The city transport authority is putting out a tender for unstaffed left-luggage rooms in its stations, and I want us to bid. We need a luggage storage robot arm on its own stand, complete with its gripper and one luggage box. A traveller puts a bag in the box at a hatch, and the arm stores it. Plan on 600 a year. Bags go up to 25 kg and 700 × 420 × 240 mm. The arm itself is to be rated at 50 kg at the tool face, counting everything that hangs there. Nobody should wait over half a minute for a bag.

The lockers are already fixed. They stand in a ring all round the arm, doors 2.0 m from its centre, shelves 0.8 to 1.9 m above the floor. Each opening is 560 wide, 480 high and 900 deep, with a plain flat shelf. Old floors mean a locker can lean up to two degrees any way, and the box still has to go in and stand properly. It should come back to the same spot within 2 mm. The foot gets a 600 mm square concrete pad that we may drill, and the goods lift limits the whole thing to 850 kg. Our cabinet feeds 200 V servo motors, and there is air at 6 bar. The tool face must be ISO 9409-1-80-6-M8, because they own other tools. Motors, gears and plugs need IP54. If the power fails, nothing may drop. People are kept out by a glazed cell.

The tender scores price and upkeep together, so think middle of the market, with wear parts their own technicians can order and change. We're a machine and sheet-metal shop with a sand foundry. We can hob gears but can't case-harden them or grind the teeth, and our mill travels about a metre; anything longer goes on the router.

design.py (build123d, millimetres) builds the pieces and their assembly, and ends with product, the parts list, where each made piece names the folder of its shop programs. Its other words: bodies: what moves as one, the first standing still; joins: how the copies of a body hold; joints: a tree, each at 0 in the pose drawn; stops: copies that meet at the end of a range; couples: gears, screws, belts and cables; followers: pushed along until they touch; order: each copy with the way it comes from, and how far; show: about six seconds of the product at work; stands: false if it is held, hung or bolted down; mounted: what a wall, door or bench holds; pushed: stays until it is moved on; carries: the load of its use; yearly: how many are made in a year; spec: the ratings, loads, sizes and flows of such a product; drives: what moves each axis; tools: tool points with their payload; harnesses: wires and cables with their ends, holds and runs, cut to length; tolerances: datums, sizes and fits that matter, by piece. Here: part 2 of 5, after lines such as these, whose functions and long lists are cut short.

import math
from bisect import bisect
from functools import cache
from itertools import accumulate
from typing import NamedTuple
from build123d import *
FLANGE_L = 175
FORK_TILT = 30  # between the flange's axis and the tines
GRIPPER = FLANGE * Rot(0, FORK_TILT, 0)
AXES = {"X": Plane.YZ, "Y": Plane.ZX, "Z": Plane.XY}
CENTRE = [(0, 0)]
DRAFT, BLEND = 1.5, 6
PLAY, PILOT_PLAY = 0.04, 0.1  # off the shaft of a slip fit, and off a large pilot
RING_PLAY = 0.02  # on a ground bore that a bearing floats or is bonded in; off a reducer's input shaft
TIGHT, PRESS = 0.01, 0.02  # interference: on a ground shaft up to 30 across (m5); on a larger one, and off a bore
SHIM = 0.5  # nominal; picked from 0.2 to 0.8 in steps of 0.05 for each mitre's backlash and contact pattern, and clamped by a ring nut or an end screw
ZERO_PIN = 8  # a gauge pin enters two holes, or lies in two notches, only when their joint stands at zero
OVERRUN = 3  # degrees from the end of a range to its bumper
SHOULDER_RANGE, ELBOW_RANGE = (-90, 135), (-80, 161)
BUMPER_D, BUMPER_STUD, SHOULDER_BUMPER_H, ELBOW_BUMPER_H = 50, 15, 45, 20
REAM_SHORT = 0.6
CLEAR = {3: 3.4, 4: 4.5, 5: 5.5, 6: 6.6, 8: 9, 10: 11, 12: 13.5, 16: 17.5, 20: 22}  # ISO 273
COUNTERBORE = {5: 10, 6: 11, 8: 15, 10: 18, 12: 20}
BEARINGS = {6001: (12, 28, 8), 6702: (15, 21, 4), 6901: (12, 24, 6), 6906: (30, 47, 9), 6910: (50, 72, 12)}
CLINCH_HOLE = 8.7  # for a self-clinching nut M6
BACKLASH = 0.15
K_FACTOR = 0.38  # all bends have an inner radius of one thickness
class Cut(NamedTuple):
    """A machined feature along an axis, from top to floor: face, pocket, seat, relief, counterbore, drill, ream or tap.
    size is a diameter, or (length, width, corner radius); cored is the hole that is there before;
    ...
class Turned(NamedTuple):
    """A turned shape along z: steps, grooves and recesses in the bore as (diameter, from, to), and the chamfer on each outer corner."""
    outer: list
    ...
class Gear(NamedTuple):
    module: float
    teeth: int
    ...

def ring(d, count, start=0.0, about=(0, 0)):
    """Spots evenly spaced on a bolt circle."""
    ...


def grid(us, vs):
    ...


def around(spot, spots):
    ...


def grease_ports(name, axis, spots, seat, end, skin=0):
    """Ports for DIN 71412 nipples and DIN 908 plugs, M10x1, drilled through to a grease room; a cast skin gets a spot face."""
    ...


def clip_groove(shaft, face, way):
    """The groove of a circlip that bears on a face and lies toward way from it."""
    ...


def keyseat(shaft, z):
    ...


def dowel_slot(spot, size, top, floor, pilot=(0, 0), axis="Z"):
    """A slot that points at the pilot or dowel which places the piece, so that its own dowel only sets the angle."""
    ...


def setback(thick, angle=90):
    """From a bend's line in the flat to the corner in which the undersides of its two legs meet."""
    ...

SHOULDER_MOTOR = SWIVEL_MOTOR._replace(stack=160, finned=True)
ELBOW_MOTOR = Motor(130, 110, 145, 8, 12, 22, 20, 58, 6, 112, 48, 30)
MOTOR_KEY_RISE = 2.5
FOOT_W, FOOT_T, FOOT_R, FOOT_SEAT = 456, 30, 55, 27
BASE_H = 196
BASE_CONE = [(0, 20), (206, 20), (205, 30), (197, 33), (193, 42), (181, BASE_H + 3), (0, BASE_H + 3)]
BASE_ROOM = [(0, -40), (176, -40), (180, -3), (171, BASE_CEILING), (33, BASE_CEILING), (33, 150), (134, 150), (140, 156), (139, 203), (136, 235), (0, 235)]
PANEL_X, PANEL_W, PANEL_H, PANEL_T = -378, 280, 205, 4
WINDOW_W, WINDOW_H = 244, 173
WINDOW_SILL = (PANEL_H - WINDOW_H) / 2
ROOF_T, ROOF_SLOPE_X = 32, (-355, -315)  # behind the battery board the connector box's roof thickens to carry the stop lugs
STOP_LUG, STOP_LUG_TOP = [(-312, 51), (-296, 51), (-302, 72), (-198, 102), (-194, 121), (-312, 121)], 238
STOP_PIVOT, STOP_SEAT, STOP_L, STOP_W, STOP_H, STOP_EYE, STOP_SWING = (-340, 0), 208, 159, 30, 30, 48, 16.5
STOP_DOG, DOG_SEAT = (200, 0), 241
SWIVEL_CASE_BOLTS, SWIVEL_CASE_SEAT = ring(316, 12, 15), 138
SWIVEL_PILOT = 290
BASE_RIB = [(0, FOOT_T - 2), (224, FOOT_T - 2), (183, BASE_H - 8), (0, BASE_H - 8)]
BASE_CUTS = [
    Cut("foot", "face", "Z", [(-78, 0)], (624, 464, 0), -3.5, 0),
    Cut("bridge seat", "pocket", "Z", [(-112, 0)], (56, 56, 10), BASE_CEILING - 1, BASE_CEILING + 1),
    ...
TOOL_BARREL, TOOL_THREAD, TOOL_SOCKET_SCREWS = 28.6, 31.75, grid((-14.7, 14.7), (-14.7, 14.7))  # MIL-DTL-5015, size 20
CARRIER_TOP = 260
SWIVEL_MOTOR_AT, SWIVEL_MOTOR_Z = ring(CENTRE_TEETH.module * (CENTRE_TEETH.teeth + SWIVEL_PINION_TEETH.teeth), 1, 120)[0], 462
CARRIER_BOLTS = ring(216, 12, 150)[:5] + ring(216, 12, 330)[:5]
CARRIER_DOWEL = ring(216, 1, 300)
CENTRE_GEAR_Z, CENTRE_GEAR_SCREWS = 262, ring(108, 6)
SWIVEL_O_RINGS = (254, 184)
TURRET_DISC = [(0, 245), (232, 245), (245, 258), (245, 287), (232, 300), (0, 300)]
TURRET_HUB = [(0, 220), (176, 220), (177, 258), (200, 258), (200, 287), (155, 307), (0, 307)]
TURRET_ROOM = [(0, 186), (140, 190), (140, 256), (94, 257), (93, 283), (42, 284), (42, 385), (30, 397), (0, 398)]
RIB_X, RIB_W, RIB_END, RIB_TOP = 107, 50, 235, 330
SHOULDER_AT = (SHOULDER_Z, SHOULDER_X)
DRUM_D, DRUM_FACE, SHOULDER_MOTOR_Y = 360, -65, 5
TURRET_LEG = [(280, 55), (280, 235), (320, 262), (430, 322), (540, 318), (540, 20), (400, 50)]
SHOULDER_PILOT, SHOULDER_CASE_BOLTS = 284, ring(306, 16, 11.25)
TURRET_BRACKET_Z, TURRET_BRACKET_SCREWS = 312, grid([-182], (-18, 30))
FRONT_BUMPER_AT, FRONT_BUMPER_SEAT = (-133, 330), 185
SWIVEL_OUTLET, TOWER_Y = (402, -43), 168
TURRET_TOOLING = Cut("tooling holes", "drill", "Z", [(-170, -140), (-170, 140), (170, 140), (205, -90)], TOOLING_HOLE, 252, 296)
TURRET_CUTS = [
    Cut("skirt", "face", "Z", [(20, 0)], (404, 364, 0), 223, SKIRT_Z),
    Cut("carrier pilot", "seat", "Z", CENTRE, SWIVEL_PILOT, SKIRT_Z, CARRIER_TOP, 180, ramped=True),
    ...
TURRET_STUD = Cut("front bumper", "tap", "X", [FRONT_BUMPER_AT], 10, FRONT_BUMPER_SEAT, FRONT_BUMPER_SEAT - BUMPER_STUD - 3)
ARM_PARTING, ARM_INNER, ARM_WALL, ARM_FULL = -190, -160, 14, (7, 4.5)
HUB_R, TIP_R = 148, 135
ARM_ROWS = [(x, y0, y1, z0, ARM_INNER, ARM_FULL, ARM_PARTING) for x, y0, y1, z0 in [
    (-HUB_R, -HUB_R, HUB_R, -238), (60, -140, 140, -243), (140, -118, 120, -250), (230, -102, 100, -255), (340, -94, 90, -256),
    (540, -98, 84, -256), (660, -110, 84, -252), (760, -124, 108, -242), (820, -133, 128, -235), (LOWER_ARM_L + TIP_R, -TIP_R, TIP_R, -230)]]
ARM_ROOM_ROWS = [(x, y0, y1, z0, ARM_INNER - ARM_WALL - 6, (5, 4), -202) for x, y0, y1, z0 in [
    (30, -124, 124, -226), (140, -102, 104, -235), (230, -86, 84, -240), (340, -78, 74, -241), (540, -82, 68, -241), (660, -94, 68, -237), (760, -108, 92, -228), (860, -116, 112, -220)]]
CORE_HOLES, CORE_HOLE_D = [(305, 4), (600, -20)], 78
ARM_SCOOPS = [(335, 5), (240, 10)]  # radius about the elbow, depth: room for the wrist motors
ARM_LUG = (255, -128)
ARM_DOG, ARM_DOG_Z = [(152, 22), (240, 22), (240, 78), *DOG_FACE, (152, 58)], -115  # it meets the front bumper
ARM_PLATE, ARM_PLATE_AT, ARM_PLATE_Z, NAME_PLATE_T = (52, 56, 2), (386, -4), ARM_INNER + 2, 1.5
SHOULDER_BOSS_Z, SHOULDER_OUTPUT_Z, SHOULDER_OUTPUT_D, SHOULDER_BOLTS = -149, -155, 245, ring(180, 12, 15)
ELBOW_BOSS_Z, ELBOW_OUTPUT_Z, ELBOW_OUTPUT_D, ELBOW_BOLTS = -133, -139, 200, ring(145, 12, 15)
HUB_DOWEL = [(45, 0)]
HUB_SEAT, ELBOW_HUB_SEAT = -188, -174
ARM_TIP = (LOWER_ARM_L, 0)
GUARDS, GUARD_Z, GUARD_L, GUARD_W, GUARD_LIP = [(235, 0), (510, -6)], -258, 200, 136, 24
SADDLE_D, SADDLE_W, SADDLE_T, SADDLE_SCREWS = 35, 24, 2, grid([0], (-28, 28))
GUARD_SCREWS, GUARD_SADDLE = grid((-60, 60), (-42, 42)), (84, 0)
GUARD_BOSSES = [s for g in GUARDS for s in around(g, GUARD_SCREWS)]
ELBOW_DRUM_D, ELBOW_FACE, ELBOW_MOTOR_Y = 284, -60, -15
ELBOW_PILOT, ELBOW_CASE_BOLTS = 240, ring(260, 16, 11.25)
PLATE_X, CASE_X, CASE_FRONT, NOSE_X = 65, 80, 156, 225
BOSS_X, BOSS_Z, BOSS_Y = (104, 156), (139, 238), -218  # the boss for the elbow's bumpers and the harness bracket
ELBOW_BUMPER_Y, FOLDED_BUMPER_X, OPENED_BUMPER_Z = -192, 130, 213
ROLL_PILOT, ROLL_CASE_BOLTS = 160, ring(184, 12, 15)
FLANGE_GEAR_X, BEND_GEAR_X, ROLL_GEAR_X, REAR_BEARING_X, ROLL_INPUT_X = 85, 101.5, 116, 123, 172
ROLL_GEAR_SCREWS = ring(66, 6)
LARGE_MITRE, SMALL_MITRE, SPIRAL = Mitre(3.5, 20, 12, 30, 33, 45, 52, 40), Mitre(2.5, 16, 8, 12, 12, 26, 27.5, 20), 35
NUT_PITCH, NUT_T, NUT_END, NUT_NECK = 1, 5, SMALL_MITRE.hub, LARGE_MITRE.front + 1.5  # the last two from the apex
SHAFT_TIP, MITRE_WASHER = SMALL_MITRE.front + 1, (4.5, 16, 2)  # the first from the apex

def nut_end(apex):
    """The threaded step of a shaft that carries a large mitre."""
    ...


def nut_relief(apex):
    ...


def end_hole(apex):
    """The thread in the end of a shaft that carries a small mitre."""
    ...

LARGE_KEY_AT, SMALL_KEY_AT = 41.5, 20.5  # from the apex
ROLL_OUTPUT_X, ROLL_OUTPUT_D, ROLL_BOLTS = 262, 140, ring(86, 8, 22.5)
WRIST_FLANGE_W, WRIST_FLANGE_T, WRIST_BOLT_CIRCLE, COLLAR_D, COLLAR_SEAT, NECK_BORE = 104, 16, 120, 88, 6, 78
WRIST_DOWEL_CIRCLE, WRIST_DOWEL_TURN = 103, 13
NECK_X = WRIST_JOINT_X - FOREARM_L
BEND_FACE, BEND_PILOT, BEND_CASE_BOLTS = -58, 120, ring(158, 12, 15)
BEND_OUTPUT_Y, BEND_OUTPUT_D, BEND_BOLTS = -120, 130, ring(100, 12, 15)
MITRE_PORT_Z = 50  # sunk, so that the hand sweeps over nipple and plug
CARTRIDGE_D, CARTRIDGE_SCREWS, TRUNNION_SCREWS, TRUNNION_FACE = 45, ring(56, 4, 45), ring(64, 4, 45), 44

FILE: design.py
WRIST_HOUSING_CUTS = [
    Cut("reducer face", "face", "Y", CENTRE, (196, 196, 0), BEND_FACE - 7, BEND_FACE),
    Cut("reducer pilot", "seat", "Y", CENTRE, BEND_PILOT, BEND_FACE, BEND_FACE + 4, 74),
    Cut("reducer bolts", "tap", "Y", BEND_CASE_BOLTS, 6, BEND_FACE, BEND_FACE + 19),
    Cut("trunnion face", "pocket", "Y", CENTRE, 76, 50, TRUNNION_FACE),
    Cut("trunnion bore", "seat", "Y", CENTRE, CARTRIDGE_D, TRUNNION_FACE, 26),
    Cut("trunnion screws", "tap", "Y", TRUNNION_SCREWS, 4, TRUNNION_FACE, TRUNNION_FACE - 10),
    Cut("neck face", "face", "X", CENTRE, (116, 116, 0), NECK_X - 7, NECK_X),
    Cut("carrier pilot", "seat", "X", CENTRE, COLLAR_D, NECK_X, NECK_X + COLLAR_SEAT, NECK_BORE - 4),
    *[dowel_slot(spot, 8, NECK_X, NECK_X + 11, axis="X") for spot in ring(WRIST_DOWEL_CIRCLE, 2, WRIST_DOWEL_TURN + 45)],
    Cut("wrist bolts", "tap", "X", ring(WRIST_BOLT_CIRCLE, 4, 45), 10, NECK_X, NECK_X + 25),
    *[cut for side in (1, -1) for cut in grease_ports("grease port", "Z", CENTRE, side * MITRE_PORT_Z, side * 36, 7)]]
SIDE_SHAFT_X, IDLER_X, NOSE_FACE = 90, 48, 118
CHEEK_INNER, CARTRIDGE_SEAT, CHEEK_FLOOR, CHEEK_FACE, COVER_T = 55, 70, 76, 96, 6
SUPPORT_Y, CARTRIDGE_TOP = CHEEK_FLOOR - BEARINGS[6910][2], CARTRIDGE_SEAT + 4
HAND_OUTLET, HAND_OUTLET_Z = (104, 0), 39  # grease from the cover's nipple passes the spurs, the cartridge's wall and the mitres
CHEEK = [(0, -56), (56, -30), (62, 70), (28, 136), (0, 141), (-28, 136), (-62, 70), (-56, -30)]
COVER_SCREWS = [(0, -45), (43, -20), (-43, -20), (48, 25), (-48, 25), (50, 68), (-50, 68), (39, 97), (-39, 97), (0, 133)]
NOSE_WEDGE = [(0, 64), (20, 74), (27, 86), (66, 114), (66, NOSE_FACE + 2), (0, NOSE_FACE + 4), (-66, NOSE_FACE + 2), (-66, 114), (-27, 86), (-20, 74)]
CARTRIDGE_BOSS = [(0, -2), (24, 3), (27.5, 11), (27.5, CHEEK_INNER + 4), (0, CHEEK_INNER + 4)]
BEND_PLATE_Y, BEND_PLATE_T, BEND_PLATE_D = BEND_OUTPUT_Y + 6, 20, 176
BEND_ZERO, FLANGE_ZERO = (0, -BEND_PLATE_D / 2), 63
LEG_X, LEG_W, LEG_FOOT_W, LEG_FOOT_Y = 108, 118, 124, -57  # the nose runs into the leg's foot without a waist
LEG_BOLTS, LEG_DOWELS = grid((-50, -14, 14, 50), [LEG_X]), grid((-32, 32), [LEG_X])
FLANGE_PILOT, FLANGE_CASE_D, FLANGE_CASE_SEAT, FLANGE_CASE_END = 84, 130, 158, 166
FLANGE_CASE_BOLTS = grid((-53, 53), (-28, 28)) + grid((-38, 38), (-46, 46))  # outside the circular spline
CUP_SET_X, CUP_SET_D, CUP_SET_L, SPLINE_END = NOSE_FACE + 2, 110, 44, NOSE_FACE + 24  # the room for the strain wave set of the flange
WRIST_BODY_CUTS = [
    Cut("cover face", "face", "Y", [(0, 42)], (140, 214, 0), CHEEK_FACE + 7, CHEEK_FACE),
    Cut("gear room", "pocket", "Y", [(0, IDLER_X)], (66, SIDE_SHAFT_X + 66, 33), CHEEK_FACE, CHEEK_FLOOR),
    Cut("way of the support bearing", "pocket", "Y", CENTRE, 75, CHEEK_FACE, CHEEK_FLOOR, 58),
    Cut("cartridge seat", "pocket", "Y", [(0, SIDE_SHAFT_X)], 66, CHEEK_FLOOR, CARTRIDGE_SEAT),
    Cut("support bearing and seal", "seat", "Y", CENTRE, BEARINGS[6910][1], CHEEK_FLOOR, CHEEK_INNER - 1),
    Cut("cartridge bore", "seat", "Y", [(0, SIDE_SHAFT_X)], CARTRIDGE_D, CARTRIDGE_SEAT, 11),
    Cut("room for the end screw", "pocket", "Y", [(0, SIDE_SHAFT_X)], 24, 11, 4),
    Cut("idler axle", "seat", "Y", [(0, IDLER_X)], 10, CHEEK_FLOOR, CHEEK_FLOOR - 4),
    Cut("idler screw", "tap", "Y", [(0, IDLER_X)], 5, CHEEK_FLOOR - 4, CHEEK_INNER - 2),
    Cut("cartridge screws", "tap", "Y", around((0, SIDE_SHAFT_X), CARTRIDGE_SCREWS), 4, CARTRIDGE_SEAT, CARTRIDGE_SEAT - 10),
    Cut("cover screws", "tap", "Y", COVER_SCREWS, 5, CHEEK_FACE, CHEEK_FACE - 12),
    Cut("leg face", "face", "Y", [(0, LEG_X)], (LEG_FOOT_W + 10, 40, 0), BEND_PLATE_Y - 5, BEND_PLATE_Y),
    Cut("leg bolts", "tap", "Y", LEG_BOLTS, 10, BEND_PLATE_Y, BEND_PLATE_Y + 24),
    Cut("leg dowels", "ream", "Y", LEG_DOWELS, 10 - PRESS, BEND_PLATE_Y, BEND_PLATE_Y + 11),
    Cut("reducer face", "pocket", "X", CENTRE, FLANGE_CASE_D + 3, 143, NOSE_FACE),
    Cut("reducer pilot", "seat", "X", CENTRE, FLANGE_PILOT, NOSE_FACE, NOSE_FACE - 3),
    Cut("mitre room", "pocket", "X", CENTRE, 47, NOSE_FACE - 3, SIDE_SHAFT_X + 4),
    *grease_ports("grease outlet", "Z", [HAND_OUTLET], HAND_OUTLET_Z, 20, 28),
    Cut("reducer bolts", "tap", "X", FLANGE_CASE_BOLTS, 5, NOSE_FACE, NOSE_FACE - 12)]
BEND_PLATE_CUTS = [
    Cut("output pilot", "seat", "Z", CENTRE, BEND_OUTPUT_D, BEND_PLATE_T, 14),
    Cut("output bolts", "drill", "Z", BEND_BOLTS, CLEAR[8], 14, -1),
    Cut("leg bolts", "drill", "Z", LEG_BOLTS, CLEAR[10], BEND_PLATE_T, -1),
    Cut("dowel", "ream", "Z", LEG_DOWELS[:1], 10, BEND_PLATE_T, 10),
    dowel_slot(LEG_DOWELS[1], 10, BEND_PLATE_T, 10, LEG_DOWELS[0]),
    Cut("zero notch", "pocket", "Z", [BEND_ZERO], ZERO_PIN, BEND_PLATE_T, 11),
    Cut("output bolt seats", "counterbore", "Z", BEND_BOLTS, COUNTERBORE[8], 0, 6),
    Cut("leg bolt seats", "counterbore", "Z", LEG_BOLTS, COUNTERBORE[10], 0, 11)]
WRIST_COVER_CUTS = [
    Cut("screw seats", "counterbore", "Z", COVER_SCREWS, COUNTERBORE[5], COVER_T, 2),
    Cut("screws", "drill", "Z", COVER_SCREWS, CLEAR[5], 2, -1),
    Cut("grease nipple", "tap", "Z", [(20, 22)], 6, COVER_T, -3)]
END_FLOAT = 0.1  # of a cross shaft: the bearing at its mitre takes the thrust, the one at its spur stands off its shoulder
CARTRIDGE_BORE = [(28, 27.5, 35.5), (24, 35.5, 68.5 - END_FLOAT), (28, 68.5 - END_FLOAT, CHEEK_FLOOR)]
TRUNNION = Turned([(CARTRIDGE_D - PLAY, 27.5, TRUNNION_FACE), (73, TRUNNION_FACE, 48), (55, 48, SUPPORT_Y), (50 + PRESS, SUPPORT_Y, CHEEK_FLOOR)], CARTRIDGE_BORE)
CARTRIDGE = Turned([(CARTRIDGE_D - PLAY, 27.5, CARTRIDGE_SEAT), (65, CARTRIDGE_SEAT, CARTRIDGE_TOP), (46, CARTRIDGE_TOP, CHEEK_FLOOR)], CARTRIDGE_BORE)
TRUNNION_CUTS = [Cut("screws", "drill", "Z", TRUNNION_SCREWS, CLEAR[4], TRUNNION_FACE, 49)]
CARTRIDGE_CUTS = [Cut("screws", "drill", "Z", CARTRIDGE_SCREWS, CLEAR[4], CARTRIDGE_TOP, CARTRIDGE_SEAT - 1), Cut("grease ways", "drill", "Z", ring(36.5, 4), 5, CHEEK_FLOOR, 27)]
SPUR_Y = 91.5  # the outer face of the three spur gears
CROSS_SHAFT = Turned([(12 + TIGHT, -SPUR_Y - 3, -68.5), (15, -68.5, -35.5), (12 + TIGHT, -35.5, -SHAFT_TIP)], [], [clip_groove(12, -SPUR_Y, -1)], 0.3)
CROSS_SHAFT_KEYS = (7.5 - SPUR_Y, -SMALL_KEY_AT)
CROSS_SHAFT_CUTS = [*(keyseat(12, z) for z in CROSS_SHAFT_KEYS), end_hole(0)]
SPUR_TEETH, IDLER_TEETH, SIDE_TEETH = [Gear(1.5, teeth, 0, 12) for teeth in (30, 34, 22)]
WRIST_SPUR, SIDE_SPUR = [Turned([teeth.blank, (20, 12, 15)], [(12, 0, 15)], chamfer=0.3) for teeth in (SPUR_TEETH, SIDE_TEETH)]
IDLER = Turned([IDLER_TEETH.blank], [(24, 0, 2), (28 - PRESS, 2, 12)], chamfer=0.3)
IDLER_AXLE_L = 13.5
IDLER_AXLE = Turned([(10 - PLAY, -3.5, 0), (16, 0, IDLER_AXLE_L - 8), (12, IDLER_AXLE_L - 8, IDLER_AXLE_L)], [(5.5, -3.5, IDLER_AXLE_L)], chamfer=0.3)
TOOL_D, TOOL_PILOT, TOOL_BOLTS, TOOL_DOWEL = 100, 50, ring(80, 6), ring(80, 1, 90)  # ISO 9409-1-80-6-M8, on the output of the flange reducer

# ---------------------------------------------------------------- bought reducers, each along its joint's axis
SHOULDER_RATIO, ELBOW_RATIO = 141, 145
SHOULDER_GEAR_TIP, ELBOW_GEAR_TIP = -110, -105
CORD = 3


def o_ring_groove(pilot, z):
    return (pilot - 1.6 * CORD, z - 2, z + 2)


def end_screw(motor):
    return motor.key // 2 + 3


def input_gear(motor, face, hub, tip):
    """A cycloidal reducer's input gear, on the shaft of a motor whose flange lies at face. It is keyed, and an end screw draws it
    against the shaft's shoulder; its hub reaches on over the shoulder, as the track of the seal that the whole gear passes."""
    end, start, mouth = face - motor.reach - 1, face - motor.shoulder, face - 6
    keyed = Cut("keyway", "pocket", "Z", [(motor.shaft / 2, 0)], (2 * MOTOR_KEY_RISE + 0.6, motor.key, 0), start, end)
    return Turned([(motor.shaft - 2, tip, end - 7), (hub, end - 7, mouth)], [(CLEAR[end_screw(motor)], tip, end), (motor.shaft + RING_PLAY, end, start), (motor.shaft + 7, start, mouth)]), [keyed]


REDUCERS = {
    "Swivel reducer case": (Turned([(SWIVEL_PILOT - PILOT_PLAY, 170, BASE_H), (356, BASE_H, 228), (284, 228, 247.9)], [(250, 170, 247.9)], [o_ring_groove(SWIVEL_PILOT, SWIVEL_O_RINGS[1])], 1),
                            [Cut("bolts", "tap", "Z", SWIVEL_CASE_BOLTS, 12, BASE_H, BASE_H + 25)]),
    "Swivel reducer carrier": (Turned([(250 - PLAY, 168, 248), (SWIVEL_PILOT - PILOT_PLAY, 248, CARRIER_TOP)], [(90, 168, 200), (124, 200, CARRIER_TOP)], [o_ring_groove(SWIVEL_PILOT, SWIVEL_O_RINGS[0])], 1),
                               [Cut("bolts", "drill", "Z", CARRIER_BOLTS, CLEAR[12], CARRIER_TOP, 181), Cut("seats", "counterbore", "Z", CARRIER_BOLTS, COUNTERBORE[12], 168, 181),
                                Cut("dowel", "ream", "Z", CARRIER_DOWEL, 10 - PRESS, CARRIER_TOP, CARRIER_TOP - 10), Cut("crank bores", "drill", "Z", ring(160, 3, 30), 22, CARRIER_TOP, 168)]),
    "Swivel reducer input": (Turned([(124 - PLAY, 200.1, CENTRE_GEAR_Z), (90 - PLAY, CENTRE_GEAR_Z, 272)], [(80, 200.1, 272)]),
                             [Cut("gear screws", "tap", "Z", CENTRE_GEAR_SCREWS, 6, CENTRE_GEAR_Z, CENTRE_GEAR_Z - 12)]),
    "Shoulder reducer case": (Turned([(SHOULDER_PILOT, -146, -95), (328, -95, DRUM_FACE), (SHOULDER_PILOT - PILOT_PLAY, DRUM_FACE, -33)], [(SHOULDER_OUTPUT_D, -146, -33)], [o_ring_groove(SHOULDER_PILOT, -56)], 1),
                              [Cut("bolts", "drill", "Z", SHOULDER_CASE_BOLTS, CLEAR[12], -95, DRUM_FACE)]),
    "Shoulder reducer carrier": (Turned([(SHOULDER_OUTPUT_D - PILOT_PLAY, SHOULDER_OUTPUT_Z, -36)], [(35, SHOULDER_GEAR_TIP - 12, -83), (60, -83, -36)], chamfer=1),
                                 [Cut("bolts", "tap", "Z", SHOULDER_BOLTS, 16, SHOULDER_OUTPUT_Z, SHOULDER_OUTPUT_Z + 28), Cut("dowel", "ream", "Z", HUB_DOWEL, 10 - PRESS, SHOULDER_OUTPUT_Z, SHOULDER_OUTPUT_Z + 10)]),
    "Shoulder reducer input": input_gear(SHOULDER_MOTOR, SHOULDER_MOTOR_Y, 55, SHOULDER_GEAR_TIP),
    "Elbow reducer case": (Turned([(ELBOW_PILOT, -130, -85), (280, -85, ELBOW_FACE), (ELBOW_PILOT - PILOT_PLAY, ELBOW_FACE, -38)], [(ELBOW_OUTPUT_D, -130, -38)], [o_ring_groove(ELBOW_PILOT, -52)], 1),
                           [Cut("bolts", "drill", "Z", ELBOW_CASE_BOLTS, CLEAR[10], -85, ELBOW_FACE)]),
    "Elbow reducer carrier": (Turned([(ELBOW_OUTPUT_D - PILOT_PLAY, ELBOW_OUTPUT_Z, -41)], [(22, ELBOW_GEAR_TIP - 10, -82), (40, -82, -41)], chamfer=1),
                              [Cut("bolts", "tap", "Z", ELBOW_BOLTS, 12, ELBOW_OUTPUT_Z, ELBOW_OUTPUT_Z + 26), Cut("dowel", "ream", "Z", HUB_DOWEL, 10 - PRESS, ELBOW_OUTPUT_Z, ELBOW_OUTPUT_Z + 10)]),
    "Elbow reducer input": input_gear(ELBOW_MOTOR, ELBOW_MOTOR_Y, 35, ELBOW_GEAR_TIP),
    "Roll reducer case": (Turned([(ROLL_PILOT - PILOT_PLAY, 185, NOSE_X), (204, NOSE_X, 243), (ROLL_PILOT, 243, 255)], [(80, 185, 200), (ROLL_OUTPUT_D, 200, 255)], [o_ring_groove(ROLL_PILOT, 217)], 1),
                          [Cut("bolts", "drill", "Z", ROLL_CASE_BOLTS, CLEAR[8], 243, NOSE_X), Cut("zero notch", "pocket", "Z", ring(ROLL_PILOT, 1, 90), ZERO_PIN, 255, 245)]),
    "Roll reducer output": (Turned([(ROLL_OUTPUT_D - PLAY, 200.1, ROLL_OUTPUT_X)], [(120, 200.1, 236), (48, 236, ROLL_OUTPUT_X)], chamfer=1),
                            [Cut("bolts", "tap", "Z", ROLL_BOLTS, 10, ROLL_OUTPUT_X, ROLL_OUTPUT_X - 18)]),
    "Roll reducer input": (Turned([(47 - PLAY, ROLL_INPUT_X - 5, ROLL_INPUT_X), (80 - PLAY, ROLL_INPUT_X, 200.1), (119, 200.1, 222)], [(38, ROLL_INPUT_X - 5, 222)]),
                           [Cut("gear screws", "tap", "Z", ROLL_GEAR_SCREWS, 5, ROLL_INPUT_X, ROLL_INPUT_X + 11)]),
    "Bend reducer case": (Turned([(BEND_PLATE_D, BEND_PLATE_Y + 2, BEND_FACE), (BEND_PILOT - PLAY, BEND_FACE, BEND_FACE + 3.5)], [(BEND_OUTPUT_D, BEND_PLATE_Y + 2, -62), (36, -62, BEND_FACE + 3.5)]),
                          [Cut("seats", "counterbore", "Z", BEND_CASE_BOLTS, COUNTERBORE[6], BEND_PLATE_Y + 2, -77), Cut("bolts", "drill", "Z", BEND_CASE_BOLTS, CLEAR[6], -77, BEND_FACE),
                           Cut("zero notch", "pocket", "Z", [BEND_ZERO], ZERO_PIN, BEND_PLATE_Y + 2, BEND_PLATE_Y + 12)]),
    "Bend reducer output": (Turned([(BEND_OUTPUT_D - PLAY, BEND_OUTPUT_Y, -62.1)], [(28, -106, -62.1)]), [Cut("bolts", "tap", "Z", BEND_BOLTS, 8, BEND_OUTPUT_Y, BEND_OUTPUT_Y + 14)]),
    "Bend reducer input": (Turned([(26, -104, -62), (36 - PLAY, -62, -LARGE_MITRE.hub), (30 - RING_PLAY, -LARGE_MITRE.hub, -NUT_NECK), nut_end(0)], [], [nut_relief(0)], 0.3), [keyseat(30, -LARGE_KEY_AT)]),
    # The crossed rollers run round the cup, and the input's bearings sit in a spigot of the case that reaches into the wave generator.
    "Flange reducer case": (Turned([(FLANGE_PILOT - PLAY, NOSE_FACE - 2.5, NOSE_FACE), (FLANGE_CASE_D, NOSE_FACE, FLANGE_CASE_SEAT), (110, FLANGE_CASE_SEAT, FLANGE_CASE_END)],
                                   [(46, NOSE_FACE - 2.5, NOSE_FACE), (20, NOSE_FACE, 136), (CUP_SET_D, 136, SPLINE_END), (TOOL_D, SPLINE_END, FLANGE_CASE_END)]),
                            [Cut("room for the spline", "relief", "Z", CENTRE, CUP_SET_D, 136, CUP_SET_X, 58), Cut("room for the wave generator", "relief", "Z", CENTRE, 60, 136, 124, 34),
                             Cut("bolts", "drill", "Z", FLANGE_CASE_BOLTS, CLEAR[5], FLANGE_CASE_SEAT, NOSE_FACE),
                             Cut("zero notch", "pocket", "Z", [(FLANGE_ZERO, 0)], ZERO_PIN, FLANGE_CASE_SEAT, FLANGE_CASE_SEAT - 8)]),
    "Flange reducer output": (Turned([(83, CUP_SET_X + 2, SPLINE_END), (TOOL_D - PLAY, SPLINE_END, FLANGE_L)]),
                              [Cut("cup", "pocket", "Z", CENTRE, 81, CUP_SET_X, CUP_SET_X + CUP_SET_L - 3.5), Cut("boss of the cup", "pocket", "Z", CENTRE, 54, SPLINE_END, CUP_SET_X + CUP_SET_L),
                               Cut("tool pilot", "seat", "Z", CENTRE, TOOL_PILOT, FLANGE_L, FLANGE_L - 6), Cut("tool bolts", "tap", "Z", TOOL_BOLTS, 8, FLANGE_L, FLANGE_L - 11),
                               Cut("dowel", "ream", "Z", TOOL_DOWEL, 8 - PRESS, FLANGE_L, FLANGE_L - 8)]),
    "Flange reducer input": (Turned([(80, -51, -34.5), (20 - PLAY, -34.5, -SMALL_MITRE.hub), (12 - RING_PLAY, -SMALL_MITRE.hub, -SHAFT_TIP)], chamfer=0.3),
                             [Cut("room for the spigot", "relief", "Z", CENTRE, 36, -34.5, -46.1, 20 - PLAY), keyseat(12, -SMALL_KEY_AT), end_hole(0)])}

# ---------------------------------------------------------------- gripper: origin at the flange's centre, x along the tines
ADAPTER_W, ADAPTER_H, ADAPTER_T, ADAPTER_PILOT = 140, 110, 16, 5
ADAPTER_EDGE_SCREWS = (-45, -15, 15, 45)
ADAPTER_CUTS = [
    Cut("flange face", "boss", "Z", CENTRE, 184, -ADAPTER_PILOT, 0, TOOL_PILOT - PLAY),
    Cut("tool bolts", "drill", "Z", TOOL_BOLTS, CLEAR[8], 0, ADAPTER_T + 1),
    dowel_slot(*TOOL_DOWEL, 8, 0, 9),
    Cut("zero hole", "ream", "Z", [(-FLANGE_ZERO, 0)], ZERO_PIN, 0, ADAPTER_T + 1),
    *[Cut("gusset screws", "tap", "X", grid(ADAPTER_EDGE_SCREWS, [ADAPTER_T / 2]), 8, side * ADAPTER_W / 2, side * (ADAPTER_W / 2 - 18)) for side in (1, -1)]]
TINE_Y, TINE_Z, TINE_D = 125, 48, 25
BRIDGE_Z, BRIDGE_T, BRIDGE_X, BRIDGE_W = 78, 12, (-12, 172), 310
GUSSET_T, GUSSET_TOP_SCREWS = 15, (45, 85, 125)
GUSSET = [(28, -48), (46, -40), (150, 55), (150, BRIDGE_Z), (26, BRIDGE_Z), (22, 56), (-14, 56), (-28, 48)]
GUSSET_SCREWS = [tuple(Vector(ADAPTER_T / 2, v).rotate(Axis.Z, FORK_TILT))[:2] for v in ADAPTER_EDGE_SCREWS]
POST_X, POST_W, POST_END, POST_SCREWS = 68, 44, -168, grid([68], (5, 30))
POST_TIE, POST_SADDLE, POST_SADDLE_D, POST_SADDLE_SCREWS = (POST_X, -70), (POST_X, -150), 16, grid([0], (-16, 16))
POST_CUTS = [Cut("saddle screws", "tap", "Z", [(POST_X + v, POST_SADDLE[1]) for _, v in POST_SADDLE_SCREWS], 4, 0, 5)]
GUSSET_CUTS = [
    Cut("adapter screws", "drill", "Z", GUSSET_SCREWS, CLEAR[8], GUSSET_T, -1),
    Cut("post screws", "tap", "Z", POST_SCREWS, 6, GUSSET_T, -3),
    Cut("top screws", "tap", "Y", grid([GUSSET_T / 2], GUSSET_TOP_SCREWS), 8, BRIDGE_Z, BRIDGE_Z - 17)]
HOLDER_X, HOLDER_L, HOLDER_W, HOLDER_H = 90, 80, 60, 2 * (BRIDGE_Z - TINE_Z)
HOLDER_SCREWS = grid((15, 65), (-20.5, 20.5))
PLUNGER_Y, PLUNGER_L = -13, 16  # between the bushes a ball plunger drops into a dimple of the tine, and keeps the latch shut without air
TINE_HOLDER_CUTS = [
    Cut("bush bore", "seat", "Z", CENTRE, 28, HOLDER_L, -1),
    Cut("latch plunger", "tap", "Y", [(HOLDER_L / 2, 0)], 8, -HOLDER_H / 2, PLUNGER_Y),
    Cut("screws", "tap", "Y", HOLDER_SCREWS, 8, HOLDER_H / 2, HOLDER_H / 2 - 17)]
ACTUATOR_W, ACTUATOR_L, MOUNT_T = 52, 64, 15
ACTUATOR_SCREWS, MOUNT_SCREWS = grid((-19, 19), (-19, 19)), grid([MOUNT_T / 2], (-9, 9))
ACTUATOR_PORTS = (-34, -46)
ACTUATOR_MOUNT_CUTS = [
    Cut("pilot", "ream", "Z", CENTRE, 20, MOUNT_T, -1),
    Cut("actuator screws", "drill", "Z", ACTUATOR_SCREWS, CLEAR[5], MOUNT_T, -1),
    Cut("screws", "tap", "Y", MOUNT_SCREWS, 6, HOLDER_H / 2, HOLDER_H / 2 - 15)]
TINE_START, TINE_END, TINE_PIN_X, LATCH_X = 22, 830, 34, 187
TINE_BORE, VANE_SHAFT = 14, 15
# Two bushes in its holder carry a tine. The actuator only turns it: its shaft floats in the tine's socket and on the drive pin.
TINE_SOCKET, VANE_PIN_HOLE = VANE_SHAFT + 0.5, 4.2
# Turned level, a latch pin clears its keyhole by 2 with the box at the end of its side play; its cone draws in a box that stands 5 off the pads.
LATCH_PIN_D, LATCH_PIN_L, LATCH_REACH = 8 + TIGHT, 40, 29
LATCH_PIN = [(1.5, 0), (LATCH_PIN_D / 2, 4.5), (LATCH_PIN_D / 2, LATCH_PIN_L - 1), (3.5, LATCH_PIN_L)]
FORK_PAD, FORK_PAD_T, FORK_PAD_Y = (100, BRIDGE_T, 1), 3, 95  # the box lands on these, 3 before the sensor
TINE_CLIP_X = HOLDER_X - 1.6  # a circlip behind the rear bush takes the pull on the box
TINE = Turned([(TINE_D - PLAY, TINE_START, 174), (TINE_D, 174, TINE_END - 25), (20, TINE_END - 25, TINE_END)], [(TINE_SOCKET, TINE_START, 47), (TINE_BORE, 47, TINE_END)],
              [clip_groove(TINE_D, TINE_CLIP_X, -1)], 1.2)
TINE_CUTS = [Cut("drive pin", "ream", "Y", [(TINE_PIN_X, 0)], 4 - PRESS, -13, 14), Cut("latch pin", "ream", "Y", [(LATCH_X, 0)], 8 - PRESS, -13, 14),
             Cut("dimple for the plunger", "drill", "Y", [(HOLDER_X + HOLDER_L / 2, 0)], 3, -13, -10.5)]
VALVE_SIZE, VALVE_X, VALVE_SCREWS = (30, 136, 20), 3, grid([3], (-58, 58))
SENSOR_SIZE, SENSOR_X, SENSOR_SCREWS = (32, 20, 14), 156, grid((148, 164), [0])
ACTUATOR_THREADS = [Cut("screws", "tap", "Z", ACTUATOR_SCREWS, 5, 0, -12)]
VALVE_THREADS = [Cut("screws", "tap", "Z", around((-VALVE_X, 0), VALVE_SCREWS), 4, 0, -10)]
SENSOR_THREADS = [Cut("screws", "tap", "Z", around((-SENSOR_X, 0), SENSOR_SCREWS), 4, 0, -10)]
BRIDGE_BOLTS = [(HOLDER_X + u, side * TINE_Y + v) for side in (1, -1) for u, v in HOLDER_SCREWS] + grid(GUSSET_TOP_SCREWS, (-(ADAPTER_W + GUSSET_T) / 2, (ADAPTER_W + GUSSET_T) / 2))
BRIDGE_MOUNT_SCREWS = [(u, side * TINE_Y + v) for side in (1, -1) for u, v in MOUNT_SCREWS]
FORK_PLATE_CUTS = [
    Cut("holder and gusset screws", "drill", "Z", BRIDGE_BOLTS, CLEAR[8], BRIDGE_T, -1),
    Cut("mount screws", "drill", "Z", BRIDGE_MOUNT_SCREWS, CLEAR[6], BRIDGE_T, -1),
    Cut("valve and sensor screws", "drill", "Z", VALVE_SCREWS + SENSOR_SCREWS, CLEAR[4], BRIDGE_T, -1)]

# ---------------------------------------------------------------- luggage box: origin at the middle of its front's lower edge
BOX = GRIPPER * Pos(BRIDGE_X[1] + FORK_PAD_T, 0, 0)
FRONT_W, FRONT_H, FRONT_T = 500, 420, 3
BOX_W, BOX_H, BOX_L, BOX_T = 494, 392, 775, 1.5
FLOOR_Z = TINE_Z + TINE_D / 2 + BOX_T
KEYHOLE_W, KEYHOLE_DROP, KEYHOLE_T = 70, 20, 2
LATCH_ROOM = 18  # in the floor, for the latch pins when the fork takes the box with its other side up
KEYHOLE_RIVETS = grid((-44, 44), (-20, 2))
FRONT_RIVETS = around((-TINE_Y, TINE_Z), KEYHOLE_RIVETS) + around((TINE_Y, TINE_Z), KEYHOLE_RIVETS)
RIVET_HOLE = 4.1
SIDE_RIVETS = grid((50, 275, 500, 725), [28])
SHELL_CUTS, FLOOR_CUTS = [[Cut("rivets", "drill", "Y", [(top - z, x) for x, z in SIDE_RIVETS], RIVET_HOLE, side * BOX_W / 2, side * (BOX_W / 2 - 4)) for side in sides] for top, sides in ((BOX_H, [-1]), (FLOOR_Z, [-1, 1]))]
SILL_H, SILL_LIP = 100, 12  # the sill keeps the bag from sliding out of the open side
SILL_LINE = SILL_H - setback(BOX_T)
SILL_BENDS = [((SILL_LINE, BOX_L), (SILL_LINE, 0), 90)]
SILL_CUTS = [Cut("rivets", "drill", "Z", [(z, x) for x, z in SIDE_RIVETS], RIVET_HOLE, 0, 4)]
RIB_AT, BOX_GUSSET_AT = 310, 600  # before and behind the middle of the load
SEAT_HALF, SEAT_PEAK = TINE_D / 2 + 3.5, TINE_Z + TINE_D / math.sqrt(2) + PLAY  # of the slopes at 45 degrees that centre the box on the tines
RIB_HALF = BOX_W / 2 - 4 * BOX_T
SHELL_TOP, SHELL_LIP = BOX_W / 2 - setback(BOX_T), 16
SHELL_BENDS = [((BOX_L, -SHELL_TOP), (0, -SHELL_TOP), 90), ((0, SHELL_TOP), (BOX_L, SHELL_TOP), 90)]
FLOOR_BENDS = [((BOX_L, BOX_T - SHELL_TOP), (0, BOX_T - SHELL_TOP), 90), ((0, SHELL_TOP - BOX_T), (BOX_L, SHELL_TOP - BOX_T), 90)]

# ---------------------------------------------------------------- cable brackets: bends as (from, to, angle), the flange on the left
BRACKET_T = 3
CORNER = setback(BRACKET_T)
BASE_BRIDGE_X, BASE_BRIDGE_DROP = -122, 116  # its leg hangs down to the tie from which the harness drops into the pedestal
BASE_BRIDGE_BENDS = [((BASE_BRIDGE_X + CORNER, -22), (BASE_BRIDGE_X + CORNER, 22), 90)]
SHIELD_X, SHIELD_Y, SHIELD_H, WING_Z, WING_L = -208, (-52, 56), 192, 400, 62
SHIELD_BENDS = [((46, CORNER), (-34, CORNER), 90), ((SHIELD_Y[0] + CORNER, WING_Z - TURRET_BRACKET_Z - 40), (SHIELD_Y[0] + CORNER, WING_Z - TURRET_BRACKET_Z + 40), 90)]
SHIELD_TIES = [(30, 70), (0, 160)]
WING_SADDLE = 38  # from the shield's back
SHIELD_CUTS = [Cut("clinch nuts", "drill", "X", [(WING_Z - TURRET_BRACKET_Z + v, WING_SADDLE) for _, v in SADDLE_SCREWS], CLINCH_HOLE, SHIELD_Y[0], SHIELD_Y[0] + 6)]
LOOP_PLATE, LOOP_SADDLE = [(260, -132), (260, -82), (340, -60), (408, -80), (412, -150), (395, -195), (335, -195)], (366, -120)
LOOP_PLATE_CUTS = [Cut("clinch nuts", "drill", "Z", [(LOOP_SADDLE[0] + v, LOOP_SADDLE[1]) for _, v in SADDLE_SCREWS], CLINCH_HOLE, 0, 6)]
GUARD_BENDS = [((-side * GUARD_L / 2, side * GUARD_W / 2), (side * GUARD_L / 2, side * GUARD_W / 2), 25) for side in (1, -1)]
GUARD_CUTS = [Cut("clinch nuts", "drill", "Z", around(GUARD_SADDLE, SADDLE_SCREWS), CLINCH_HOLE, 0, 6)]
REACH_X, REACH_OUT, REACH_ANGLE, REACH_SADDLE, REACH_TURN = 170, 18, 15, (288, 112), 45
REACH_RUN = REACH_OUT / math.sin(math.radians(REACH_ANGLE)) - setback(BRACKET_T, REACH_ANGLE) - setback(BRACKET_T, -REACH_ANGLE)
REACH_LINES = (REACH_X - setback(BRACKET_T, REACH_ANGLE), REACH_X - setback(BRACKET_T, REACH_ANGLE) + REACH_RUN)
REACH_BENDS = [((REACH_LINES[1], 170), (REACH_LINES[1], 115), -REACH_ANGLE), ((REACH_LINES[0], 236), (REACH_LINES[0], 155), REACH_ANGLE)]
REACH_CUTS = [Cut("clinch nuts", "drill", "Z", ring(2 * SADDLE_SCREWS[1][1], 2, REACH_TURN + 90, REACH_SADDLE), CLINCH_HOLE, REACH_OUT + BRACKET_T, REACH_OUT - 3)]
EAR_X, EAR_OUT, EAR_SOCKET_Z, EAR_UNION_Z = 82, 32, 212, 165
MAST_TIE = (384, 110)
EAR_BENDS = [((238, EAR_X + CORNER), (146, EAR_X + CORNER), 90)]
EAR_CUTS = [Cut("socket screws", "tap", "Y", around((EAR_OUT, EAR_SOCKET_Z), TOOL_SOCKET_SCREWS), 3, EAR_X, EAR_X + 5)]


# ================================================================ features that many pieces share
def on(axis, level, spot=(0, 0), way=1, turn=0):
    """The place of a piece whose z lies along an axis (against it, if way is -1)."""
    return AXES[axis].location * Pos(*spot, level) * Rot(0 if way > 0 else 180, 0, 0) * Rot(0, 0, turn)


def outline(size, spots=CENTRE, turn=0):
    """Circles of a diameter, or rectangles of (length, width, corner radius), at some spots."""
    with BuildSketch() as sketch:
        with Locations(*[Pos(*spot) * Rot(0, 0, turn) for spot in spots]):
            if not isinstance(size, tuple):
                Circle(size / 2)
            elif size[2] * 2 > min(size[:2]) - 0.1:
                SlotOverall(max(size[:2]), min(size[:2]), rotation=90 * (size[1] > size[0]))
            elif size[2]:
                RectangleRounded(*size)
            else:
                Rectangle(*size[:2])
    return sketch.sketch


def polygon(corners, radius=0):
    area = sum(a[0] * b[1] - a[1] * b[0] for a, b in zip(corners, [*corners[1:], corners[0]]))
    with BuildSketch() as sketch:
        Polygon(*(corners if area > 0 else corners[::-1]), align=None)
        if radius:
            fillet(sketch.vertices(), radius)
    return sketch.sketch


def span(u0, u1, v0, v1, radius=0):
    return outline((abs(u1 - u0), abs(v1 - v0), radius), [((u0 + u1) / 2, (v0 + v1) / 2)])

def prism(sketch, start, end, axis="Z", taper=0, edge=0):
    """A sketch extruded along an axis from start to end, with draft, and with the far edge rounded."""
    plane, way = AXES[axis].offset(start), math.copysign(1, end - start)
    faces = [face if face.normal_at().dot(plane.z_dir) * way > 0 else -face for face in (plane * sketch).faces()]
    with BuildPart() as feature:
        extrude(faces, abs(end - start), taper=taper)
        if edge:
            fillet(feature.edges().group_by(Axis(plane.origin, plane.z_dir * way))[-1], edge)
    return feature.part


def pad(sketch, start, end, axis="Z", taper=0, edge=0, mode=Mode.ADD):
    add(prism(sketch, start, end, axis, taper, edge), mode=mode)


def pocket(sketch, start, end, axis="Z", taper=0, edge=0):
    pad(sketch, start, end, axis, taper, edge, Mode.SUBTRACT)


def revolved(profile, axis="Z", spot=(0, 0)):
    """Corners (radius, height) revolved about an axis through a spot."""
    with BuildPart() as feature:
        revolve(Plane.XZ * polygon(profile), Axis.Z)
    return on(axis, 0, spot) * feature.part


def spin(profile, axis="Z", spot=(0, 0), mode=Mode.ADD):
    add(revolved(profile, axis, spot), mode=mode)


def stepped(steps, chamfer=0.0, side=1):
    """Corners (radius, height) along steps; side is 1 for a shaft and -1 for a bore."""
    corners = []
    for k, (d, start, end) in enumerate(steps):
        for z, way, other in ((start, 1, k - 1), (end, -1, k + 1)):
            rise = side * (d - steps[other][0]) / 2 if 0 <= other < len(steps) else math.inf
            c = chamfer if rise > chamfer + 0.3 else 0
            corners += [(d / 2 - side * c, z), (d / 2, z + way * c)][::way] if c else [(d / 2, z)]
    return corners


def rounds(*steps, mode=Mode.ADD):
    spin([(0, steps[0][1]), *stepped(steps), (0, steps[-1][2])], mode=mode)


def turn(shape):
    """Adds a turned shape with its bore and grooves."""
    start, end = shape.outer[0][1], shape.outer[-1][2]
    spin([(0, start), *stepped(shape.outer, shape.chamfer), (0, end)])
    if shape.inner and (shape.inner[0][1], shape.inner[-1][2]) != (start, end):
        rounds(*shape.inner, mode=Mode.SUBTRACT)
    elif shape.inner:
        spin([(0, start), *stepped(shape.inner, shape.chamfer, -1), (0, end)], mode=Mode.SUBTRACT)
    for d, z0, z1 in shape.grooves:
        pocket(outline(2 * d) - outline(d), z0, z1)
    for d, z0, z1 in shape.recesses:
        pocket(outline(d), z0, z1)


def drafted_ends(u0, u1, v0, v1, axis, reach, draft=DRAFT):
    """A block that narrows both ways from a parting at 0: it gives the ends of a prism or a drum their draft."""
    with BuildPart() as block:
        for side in (1, -1):
            pad(span(u0, u1, v0, v1), 0, side * reach, axis, draft)
    return block.part


def drilled_floor(cut):
    """Where the full diameter of the drill ends under a tapped or reamed hole."""
    return cut.floor + math.copysign(2 * cut.pitch if cut.kind == "tap" else REAM_SHORT, cut.floor - cut.top)


def pilot_drill(cut):
    return round(cut.size + 0.001 - (cut.pitch if cut.kind == "tap" else 0.2 if cut.size < 13 else 0.5), 1)


def machine(cuts, frame=Location()):
    """Takes the machined features off the part in hand; each seat gets its lead-in."""
    chips = []
    for cut in cuts:
        if cut.kind in ("relief", "boss"):
            chips.append(prism(outline(cut.size, cut.spots) - outline(cut.cored, cut.spots), cut.top, cut.floor, cut.axis))
        elif cut.kind in ("seat", "tap", "ream"):
            r, (depth, angle) = cut.size / 2, cut.lead_in
            if cut.kind == "seat":
                wall = [(r + depth * math.tan(math.radians(angle)), cut.top), (r, cut.top + math.copysign(depth, cut.floor - cut.top)), (r, cut.floor)]
            else:
                wall = stepped([(cut.size, cut.top, cut.floor), (pilot_drill(cut), cut.floor, drilled_floor(cut))])
            hole = revolved([(0, cut.top), *wall, (0, wall[-1][1])])
            chips += [on(cut.axis, 0, spot) * hole for spot in cut.spots]
        else:
            chips.append(prism(outline(cut.size, cut.spots, cut.turn), cut.top, cut.floor, cut.axis))
    if chips:
        add([frame * chip for chip in chips], mode=Mode.SUBTRACT)


def fold(flat, thick, bends):
    """Adds a sheet with its bends, the outermost first."""
    sheet = Solid.extrude(flat.face(), (0, 0, thick))
    for start, end, angle in bends:
        line = Vector(end) - Vector(start)
        frame, zone = Plane(Vector(start), line, (0, 0, 1)), math.radians(abs(angle)) * (1 + K_FACTOR) * thick
        strip = frame * Solid.make_box(line.length, zone, thick, Plane((0, -zone / 2, 0)))
        beyond = frame.from_local_coords((line.length / 2, zone / 2 + 0.1, thick / 2))
        rest, flange = sorted(sheet.cut(strip).solids(), key=lambda solid: solid.is_inside(beyond))
        hinge = Axis(frame.from_local_coords((0, -zone / 2, 2 * thick if angle > 0 else -thick)), line * angle)
        knee = Solid.revolve(strip.faces().sort_by(Axis(frame.origin, frame.y_dir))[0], abs(angle), hinge)
        sheet = rest.fuse(knee, flange.translate(frame.y_dir * -zone).rotate(hinge, abs(angle)))
    add(sheet)


def flank(module, teeth, radius):
    """Half the angle that a 20 degree involute tooth fills at a radius."""
    pressure, pitch_r = math.radians(20), module * teeth / 2
    roll = math.acos(min(1, pitch_r * math.cos(pressure) / radius))
    return (math.pi * module - BACKLASH) / 4 / pitch_r + math.tan(pressure) - pressure - math.tan(roll) + roll


def cut_teeth(gear):
    """Cuts spur teeth into the blank in hand; one gap lies on the x axis."""
    pitch_r, step = gear.module * gear.teeth / 2, 360 / gear.teeth
    root, tip = pitch_r - 1.25 * gear.module, pitch_r + gear.module + 0.1
    radii = (root + (0.2 if gear.teeth > 40 else 0.35) * gear.module, pitch_r, tip)
    side = [Vector(r, 0).rotate(Axis.Z, step / 2 - math.degrees(flank(gear.module, gear.teeth, r))) for r in radii]
    other = [Vector(p.X, -p.Y) for p in side[::-1]]
    pitch = [Edge.make_three_point_arc(*arc) for arc in (other, (other[2], (root, 0), side[0]), side)] + [Edge.make_line(side[2], other[0].rotate(Axis.Z, step))]
    teeth = Wire([edge.rotate(Axis.Z, k * step) for k in range(gear.teeth) for edge in pitch])
    pocket(Face(Wire.make_circle(tip + 1), [teeth]), gear.start, gear.end)


def on_cone(mitre, height, across=0.0, scale=1.0):
    """A point on a mitre gear's back cone, height above the pitch line, drawn toward the apex by scale."""
    pitch_r, lean = mitre.module * mitre.teeth / 2, height * math.sqrt(0.5)
    return Vector(pitch_r + lean, across, lean - pitch_r) * scale


def mitre_gap(mitre):
    """One flank of a tooth gap on the back cone, root to tip, as (height above the pitch line, half width)."""
    teeth = mitre.teeth * math.sqrt(2)
    pitch_r = mitre.module * teeth / 2
    radii = [pitch_r + k * mitre.module for k in (-1.1, 0, 1.3)]
    turns = [math.pi / teeth - flank(mitre.module, teeth, r) + BACKLASH / 2 / r for r in radii]
    return [(r * math.cos(t) - pitch_r, r * math.sin(t)) for r, t in zip(radii, turns)]


def toe_scale(mitre):
    """The size of a tooth at its inner end, as a part of that at its outer."""
    return 1 - mitre.face * math.sqrt(2) / (mitre.module * mitre.teeth)


def mitre_blank(mitre):
    """The outer corners of a mitre gear's blank, from the hub to the front face; its teeth are stub teeth."""
    tip, root, hub = on_cone(mitre, 0.8 * mitre.module), on_cone(mitre, -1.4 * mitre.module), mitre.hub_d / 2
    rim = [(p.X, p.Z) for p in (root, tip, tip * toe_scale(mitre), root * toe_scale(mitre))]
    return [(hub, SHIM - mitre.hub), (hub, -mitre.back), (root.X, -mitre.back), *rim, (hub, rim[-1][1]), (hub, -mitre.front)]


def section(x, y0, y1, z0, z1, n, mid, slope):
    """The outline across X at x: y0 to y1 wide at height mid, z0 to z1 high; n says how full it is above and below."""
    y, half, edges = (y0 + y1) / 2, (y1 - y0) / 2, []
    for high, power in zip((z1 - mid, z0 - mid), n):
        lean = min(slope * abs(high), 0.6 * half)
        turns = [k * math.pi / 400 for k in range(401)]
        rise = [abs(math.sin(t)) ** (2 / power) if 0 < k < 400 else 0 for k, t in enumerate(turns)]
        fine = [Vector(x, y + (half - lean * r) * math.copysign(abs(math.cos(t)) ** (2 / power), math.cos(t)), mid + high * r) for t, r in zip(turns, rise)]
        run = [0, *accumulate((b - a).length for a, b in zip(fine, fine[1:]))]
        spots = [(bisect(run, s := run[-1] * k / 12) - 1, s) for k in range(1, 12)]
        points = [fine[0], *(fine[i] + (fine[i + 1] - fine[i]) * ((s - run[i]) / (run[i + 1] - run[i])) for i, s in spots), fine[-1]]
        ways = [Vector(0, -lean, way * high).normalized() * (run[-1] / 12) for way in (1, -1)]
        edges.append(Edge.make_spline(points, ways, parameters=list(range(13)), scale=False))
    return Wire(edges)


def barrel(row, depth):
    """Rows that close an end as a barrel about z."""
    x, y0, y1, z0, z1, n, mid = row
    y, rows = (y0 + y1) / 2, []
    for f in (0.12, 0.2, 0.3, 0.4, 0.5, 0.6, 0.7, 0.8, 0.87, 0.93, 0.97, 0.99, 1):
        fz = 1 - (1 - f) ** 4 * 1.3
        rows.append((x + depth * (1 - math.sqrt(1 - f * f)), y + (y0 - y) * f, y + (y1 - y) * f, mid + (z0 - mid) * fz, mid + (z1 - mid) * fz, n, mid))
    return rows


def even(rows):
    """Rows at even steps, on curves that pass through the given ones and never overshoot them."""
    flat = [(*r[:5], *r[5], r[6]) for r in rows]
    steps = [math.hypot(b[0] - a[0], max(abs(v - u) for u, v in zip(a[1:5], b[1:5]))) for a, b in zip(flat, flat[1:])]
    rates = [[(v - u) / h for u, v in zip(a, b)] for a, b, h in zip(flat, flat[1:], steps)]
    slopes = [rates[0], *([2 * p * q / (p + q) if p * q > 0 else 0 for p, q in zip(a, b)] for a, b in zip(rates, rates[1:])), rates[-1]]
    out, count = [], min(max(round(sum(steps) / 15), 20), 40)
    for i in range(count):
        s, k = i * sum(steps) / (count - 1), 0
        while k < len(steps) - 1 and s > steps[k]:
            s, k = s - steps[k], k + 1
        t, h = s / steps[k], steps[k]
        r = [(1 + 2 * t) * (1 - t) ** 2 * a + t * (1 - t) ** 2 * h * p + t * t * (3 - 2 * t) * b + t * t * (t - 1) * h * q for a, b, p, q in zip(flat[k], flat[k + 1], slopes[k], slopes[k + 1])]
        out.append((*r[:5], (r[5], r[6]), r[7]))
    return out


def sculpted(rows, start, end):
    """A smooth solid along X through rows, with draft from its parting and a barrel of the given radius at each end."""
    rows = even(barrel(rows[0], start) + rows[1:-1] + barrel(rows[-1], -end)[::-1])
    near = [(rows[max(k - 1, 0)], rows[min(k + 1, len(rows) - 1)]) for k in range(len(rows))]
    steep = [min(math.hypot(1, max(abs(b[1] - a[1]), abs(b[2] - a[2])) / (b[0] - a[0])), 4) for a, b in near]
    return Solid.make_loft([section(*r, math.tan(math.radians(2 * DRAFT)) * s) for r, s in zip(rows, steep)])


# ================================================================ castings: outer body, cored room, machining
@cache
def base_body():
    """Parted at the foot's underside."""
    with BuildPart() as body:
        pad(outline((FOOT_W, FOOT_W, FOOT_R)), -3, FOOT_T, taper=2, edge=4)
        spin(BASE_CONE)
        pad(span(PANEL_X + 4, -110, -138, 138, 8), -3, PANEL_H, taper=DRAFT, edge=8)  # connector box
        pad(span(PANEL_X - 6, PANEL_X + 22, -145, 145, 6), -3, PANEL_H + 1, taper=1.1)  # its rim
        for side in (1, -1):
            pad(polygon([(x, side * y) for x, y in STOP_LUG], 4), PANEL_H - 5, STOP_LUG_TOP, taper=DRAFT, edge=2)
            fillet(body.edges(Select.NEW), 2)
        pad(outline(STOP_EYE + 6, [STOP_PIVOT]), PANEL_H - 5, STOP_SEAT + 2, taper=5)
        rib = prism(span(150, 230, -12, 12), FOOT_T - 2, BASE_H - 8, taper=DRAFT) & revolved(BASE_RIB)
        with PolarLocations(0, 4, 45):
            add(rib)
    return body.part


@cache
def base_room():
    with BuildPart() as room:
        for x, roof in ((PANEL_X - 20, WINDOW_SILL), (ROOF_SLOPE_X[0], WINDOW_SILL), (ROOF_SLOPE_X[1], ROOF_T), (-110, ROOF_T)):
            with BuildSketch(Plane.YZ.offset(x)):
                add(span(-WINDOW_W / 2, WINDOW_W / 2, WINDOW_SILL, PANEL_H - roof, 14))
        loft(ruled=True)
        spin([(0, 0), (199.5, 0), (190, 142), (178, 154), (178, 200), (0, 200)], mode=Mode.SUBTRACT)
        pocket(outline(STOP_EYE + 6, [STOP_PIVOT]), PANEL_H - 10, 150, taper=10, edge=5)  # boss under the stop lever's pivot
        spin(BASE_ROOM)
        pad(span(-84, 84, 16, 122, 20), -210, -130, "X")  # cable way
    return room.part


def make_base():
    with BuildPart() as base:
        add(base_body())
        add(base_room(), mode=Mode.SUBTRACT)
        machine(BASE_CUTS)
    return base.part


@cache
def turret_body():
    """Parted at y = 0."""
    x = SWIVEL_MOTOR_AT[0]
    with BuildPart() as body:
        add(revolved(TURRET_DISC) & drafted_ends(251, 295, -250, 250, "Y", 250, 1.1))
        add(revolved(TURRET_HUB) & drafted_ends(226, 304, -250, 250, "Y", 250, 1.1))
        pad(polygon(TURRET_LEG, 20), 0, DRUM_FACE + 3, "Y", 2, 10)
        pocket(polygon([(308, 92), (308, 226), (410, 286), (410, 76), (345, 76)], 12), DRUM_FACE, -18, "Y", 3, 6)
        pad(outline(DRUM_D, [SHOULDER_AT]), 0, DRUM_FACE - 3, "Y", 2, 6)
        pad(span(700, 757, 120, 212, 8), 0, -28, "Y", 2, 4)  # zeroing lug
        pad(outline((196, 196, 39), [SHOULDER_AT]), 0, SHOULDER_MOTOR_Y + 3, "Y", 3)
        pad(span(280, 440, x - 80, x + 80, 20), 0, TOWER_Y, "Y", DRAFT, 12)  # tower of the swivel motor
        pad(span(424, SWIVEL_MOTOR_Z + 7, x - 95, x + 95, 8), 0, 188, "Y", 1.1, 3)
        pad(outline(56, [SWIVEL_OUTLET]) + outline((32, 56, 0), around(SWIVEL_OUTLET, [(16, 0)])), TOWER_Y - 14, TOWER_Y + 8, "Y", 3, 3)  # boss of the grease outlet
        pad(span(318, 434, x - 74, x - 52, 5), 0, 184, "Y", 1.1)  # ribs under the motor's flange
        pad(span(285, 430, x - 93, x - 70, 4), 0, 18, "Y", 3, 3)
        pad(span(258, 290, -260, -215, 5), 0, -82, "Y", DRAFT, 2)  # zeroing lug of the swivel
        pad(span(256, 288, 120, 168, 7), 0, 228, "Y", 1.1)  # lug beside the front lifting pad
        pad(span(280, FRONT_BUMPER_AT[1] + 28, FRONT_BUMPER_SEAT - 33, FRONT_BUMPER_SEAT + 5, 8), 0, FRONT_BUMPER_AT[0] - 25, "Y", 1.1)  # wall of the front bumper
        pad(span(340, 376, FRONT_BUMPER_SEAT - 32, FRONT_BUMPER_SEAT + 4), 0, DRUM_FACE + 4, "Y", 1.1)  # its tie to the drum
        with BuildSketch(Plane.ZX):  # buttress under the shoulder
            add(polygon([(285, 180), (285, 232), (322, 258), (425, 314), (440, 300), (345, 180)], 8))
        with BuildSketch(Plane.ZX.offset(45)):
            add(polygon([(286, 183), (286, 226), (314, 244), (364, 268), (374, 256), (326, 183)], 7))
        with BuildSketch(Plane.ZX.offset(112)):
            add(polygon([(288, 187), (288, 207), (296, 212), (306, 214), (311, 206), (303, 187)], 4))
        loft()
        for side in (1, -1):
            pad(outline((RIB_TOP - 252, RIB_W + 4, 9), grid([(RIB_TOP + 252) / 2], (-RIB_X, RIB_X))), 0, side * (RIB_END + 3), "Y", 1.1)  # ribs to the lifting pads
            pad(span(285, TURRET_BRACKET_Z + 3, -212, -170, 5), 0, side * 48 + 6, "Y", DRAFT)
            pad(span(DOG_SEAT - 3, 262, 168, 226, 5), 0, side * 26, "Y", 2)  # boss of the stop dog
    return body.part


@cache
def turret_rooms():
    with BuildPart() as swivel:
        for low, high in ((297, 336), (364, 436)):  # grease rooms under and over the pinion's bearing
            pad(outline((122, 116, 30), [SWIVEL_MOTOR_AT]) - outline(116), low, high)
        pad(outline(24, ring(114, 4, 45, SWIVEL_MOTOR_AT)[:2]), 330, 370)  # ways past the bearing
        spin(TURRET_ROOM)
        spin([(0, 240), (33, 240), (33, 362), (44, 364), (50, 370), (50, 500), (0, 502)], "Z", SWIVEL_MOTOR_AT)
    with BuildPart() as shoulder:
        spin([(0, -28), (130, -28), (136, -34), (137, DRUM_FACE - 3), (134, -100), (0, -100)], "Y", SHOULDER_AT)
    return [swivel.part, shoulder.part]


def make_turret():
    with BuildPart() as turret:
        add(turret_body())
        add(turret_rooms(), mode=Mode.SUBTRACT)
        machine([TURRET_TOOLING, *TURRET_CUTS, TURRET_STUD])
    return turret.part


def elbow_lugs():
    """The lugs of the lower arm, each square to the bumper that it meets beyond an end of the elbow's range."""
    under, behind = BOSS_Z[0] - ELBOW_BUMPER_H, BOSS_X[0] - ELBOW_BUMPER_H
    folded = span(under - 44, under, FOLDED_BUMPER_X - 28, FOLDED_BUMPER_X + 28, 8)
    opened = span(OPENED_BUMPER_Z - 30, OPENED_BUMPER_Z + 30, behind - 54, behind, 8)
    return [Pos(*ARM_TIP) * Rot(0, 0, OVERRUN - ELBOW_RANGE[0]) * folded, Pos(*ARM_TIP) * Rot(0, 0, -OVERRUN - ELBOW_RANGE[1]) * opened]


@cache
def lower_arm_body():
    with BuildPart() as body:
        add(sculpted(ARM_ROWS, HUB_R, TIP_R))
        for radius, depth in ARM_SCOOPS:
            spin([(0, ARM_INNER - depth), (radius - 10, ARM_INNER - depth), (radius + 20, ARM_INNER - depth + 15), (0, ARM_INNER - depth + 15)], "Z", ARM_TIP, Mode.SUBTRACT)
        spin([(0, ARM_PARTING + 2), (143, ARM_PARTING + 2), (139, SHOULDER_BOSS_Z + 3), (0, SHOULDER_BOSS_Z + 3)])
        fillet(body.edges(Select.NEW), BLEND)
        spin([(0, ARM_PARTING + 2), (131, ARM_PARTING + 2), (129, -168), (123, -160), (121, ELBOW_BOSS_Z + 3), (0, ELBOW_BOSS_Z + 3)], "Z", ARM_TIP)
        for end in (ARM_PARTING + 17, ARM_PARTING - 28):
            for lug in (outline((52, 72, 8), [ARM_LUG]), *elbow_lugs()):  # the first meets the shoulder's rear bumper
                pad(lug, ARM_PARTING, end, taper=3, edge=4)
        pad(polygon(ARM_DOG, 6), ARM_INNER - 14, ARM_DOG_Z, taper=DRAFT, edge=3)
        pad(outline(ARM_PLATE, [ARM_PLATE_AT]), ARM_INNER - 4, ARM_PLATE_Z, taper=5)  # pad of the name plate
        pocket(outline(236), -260, HUB_SEAT - 4, taper=8, edge=5)  # bolt wells
        pocket(outline(198, [ARM_TIP]), -260, HUB_SEAT - 4, taper=8, edge=5)
        add([revolved([(0, -242), (13.5, -242), (11, GUARD_Z - 2), (0, GUARD_Z - 2)], "Z", spot) for spot in GUARD_BOSSES])
    return body.part


@cache
def lower_arm_room():
    with BuildPart() as room:
        add(sculpted(ARM_ROOM_ROWS, 60, 60))
        pocket(outline(262) + outline(224, [ARM_TIP]), -260, ARM_INNER)
        pad(outline(CORE_HOLE_D + 2, CORE_HOLES), -200, ARM_INNER + 35, taper=DRAFT)
    return room.part
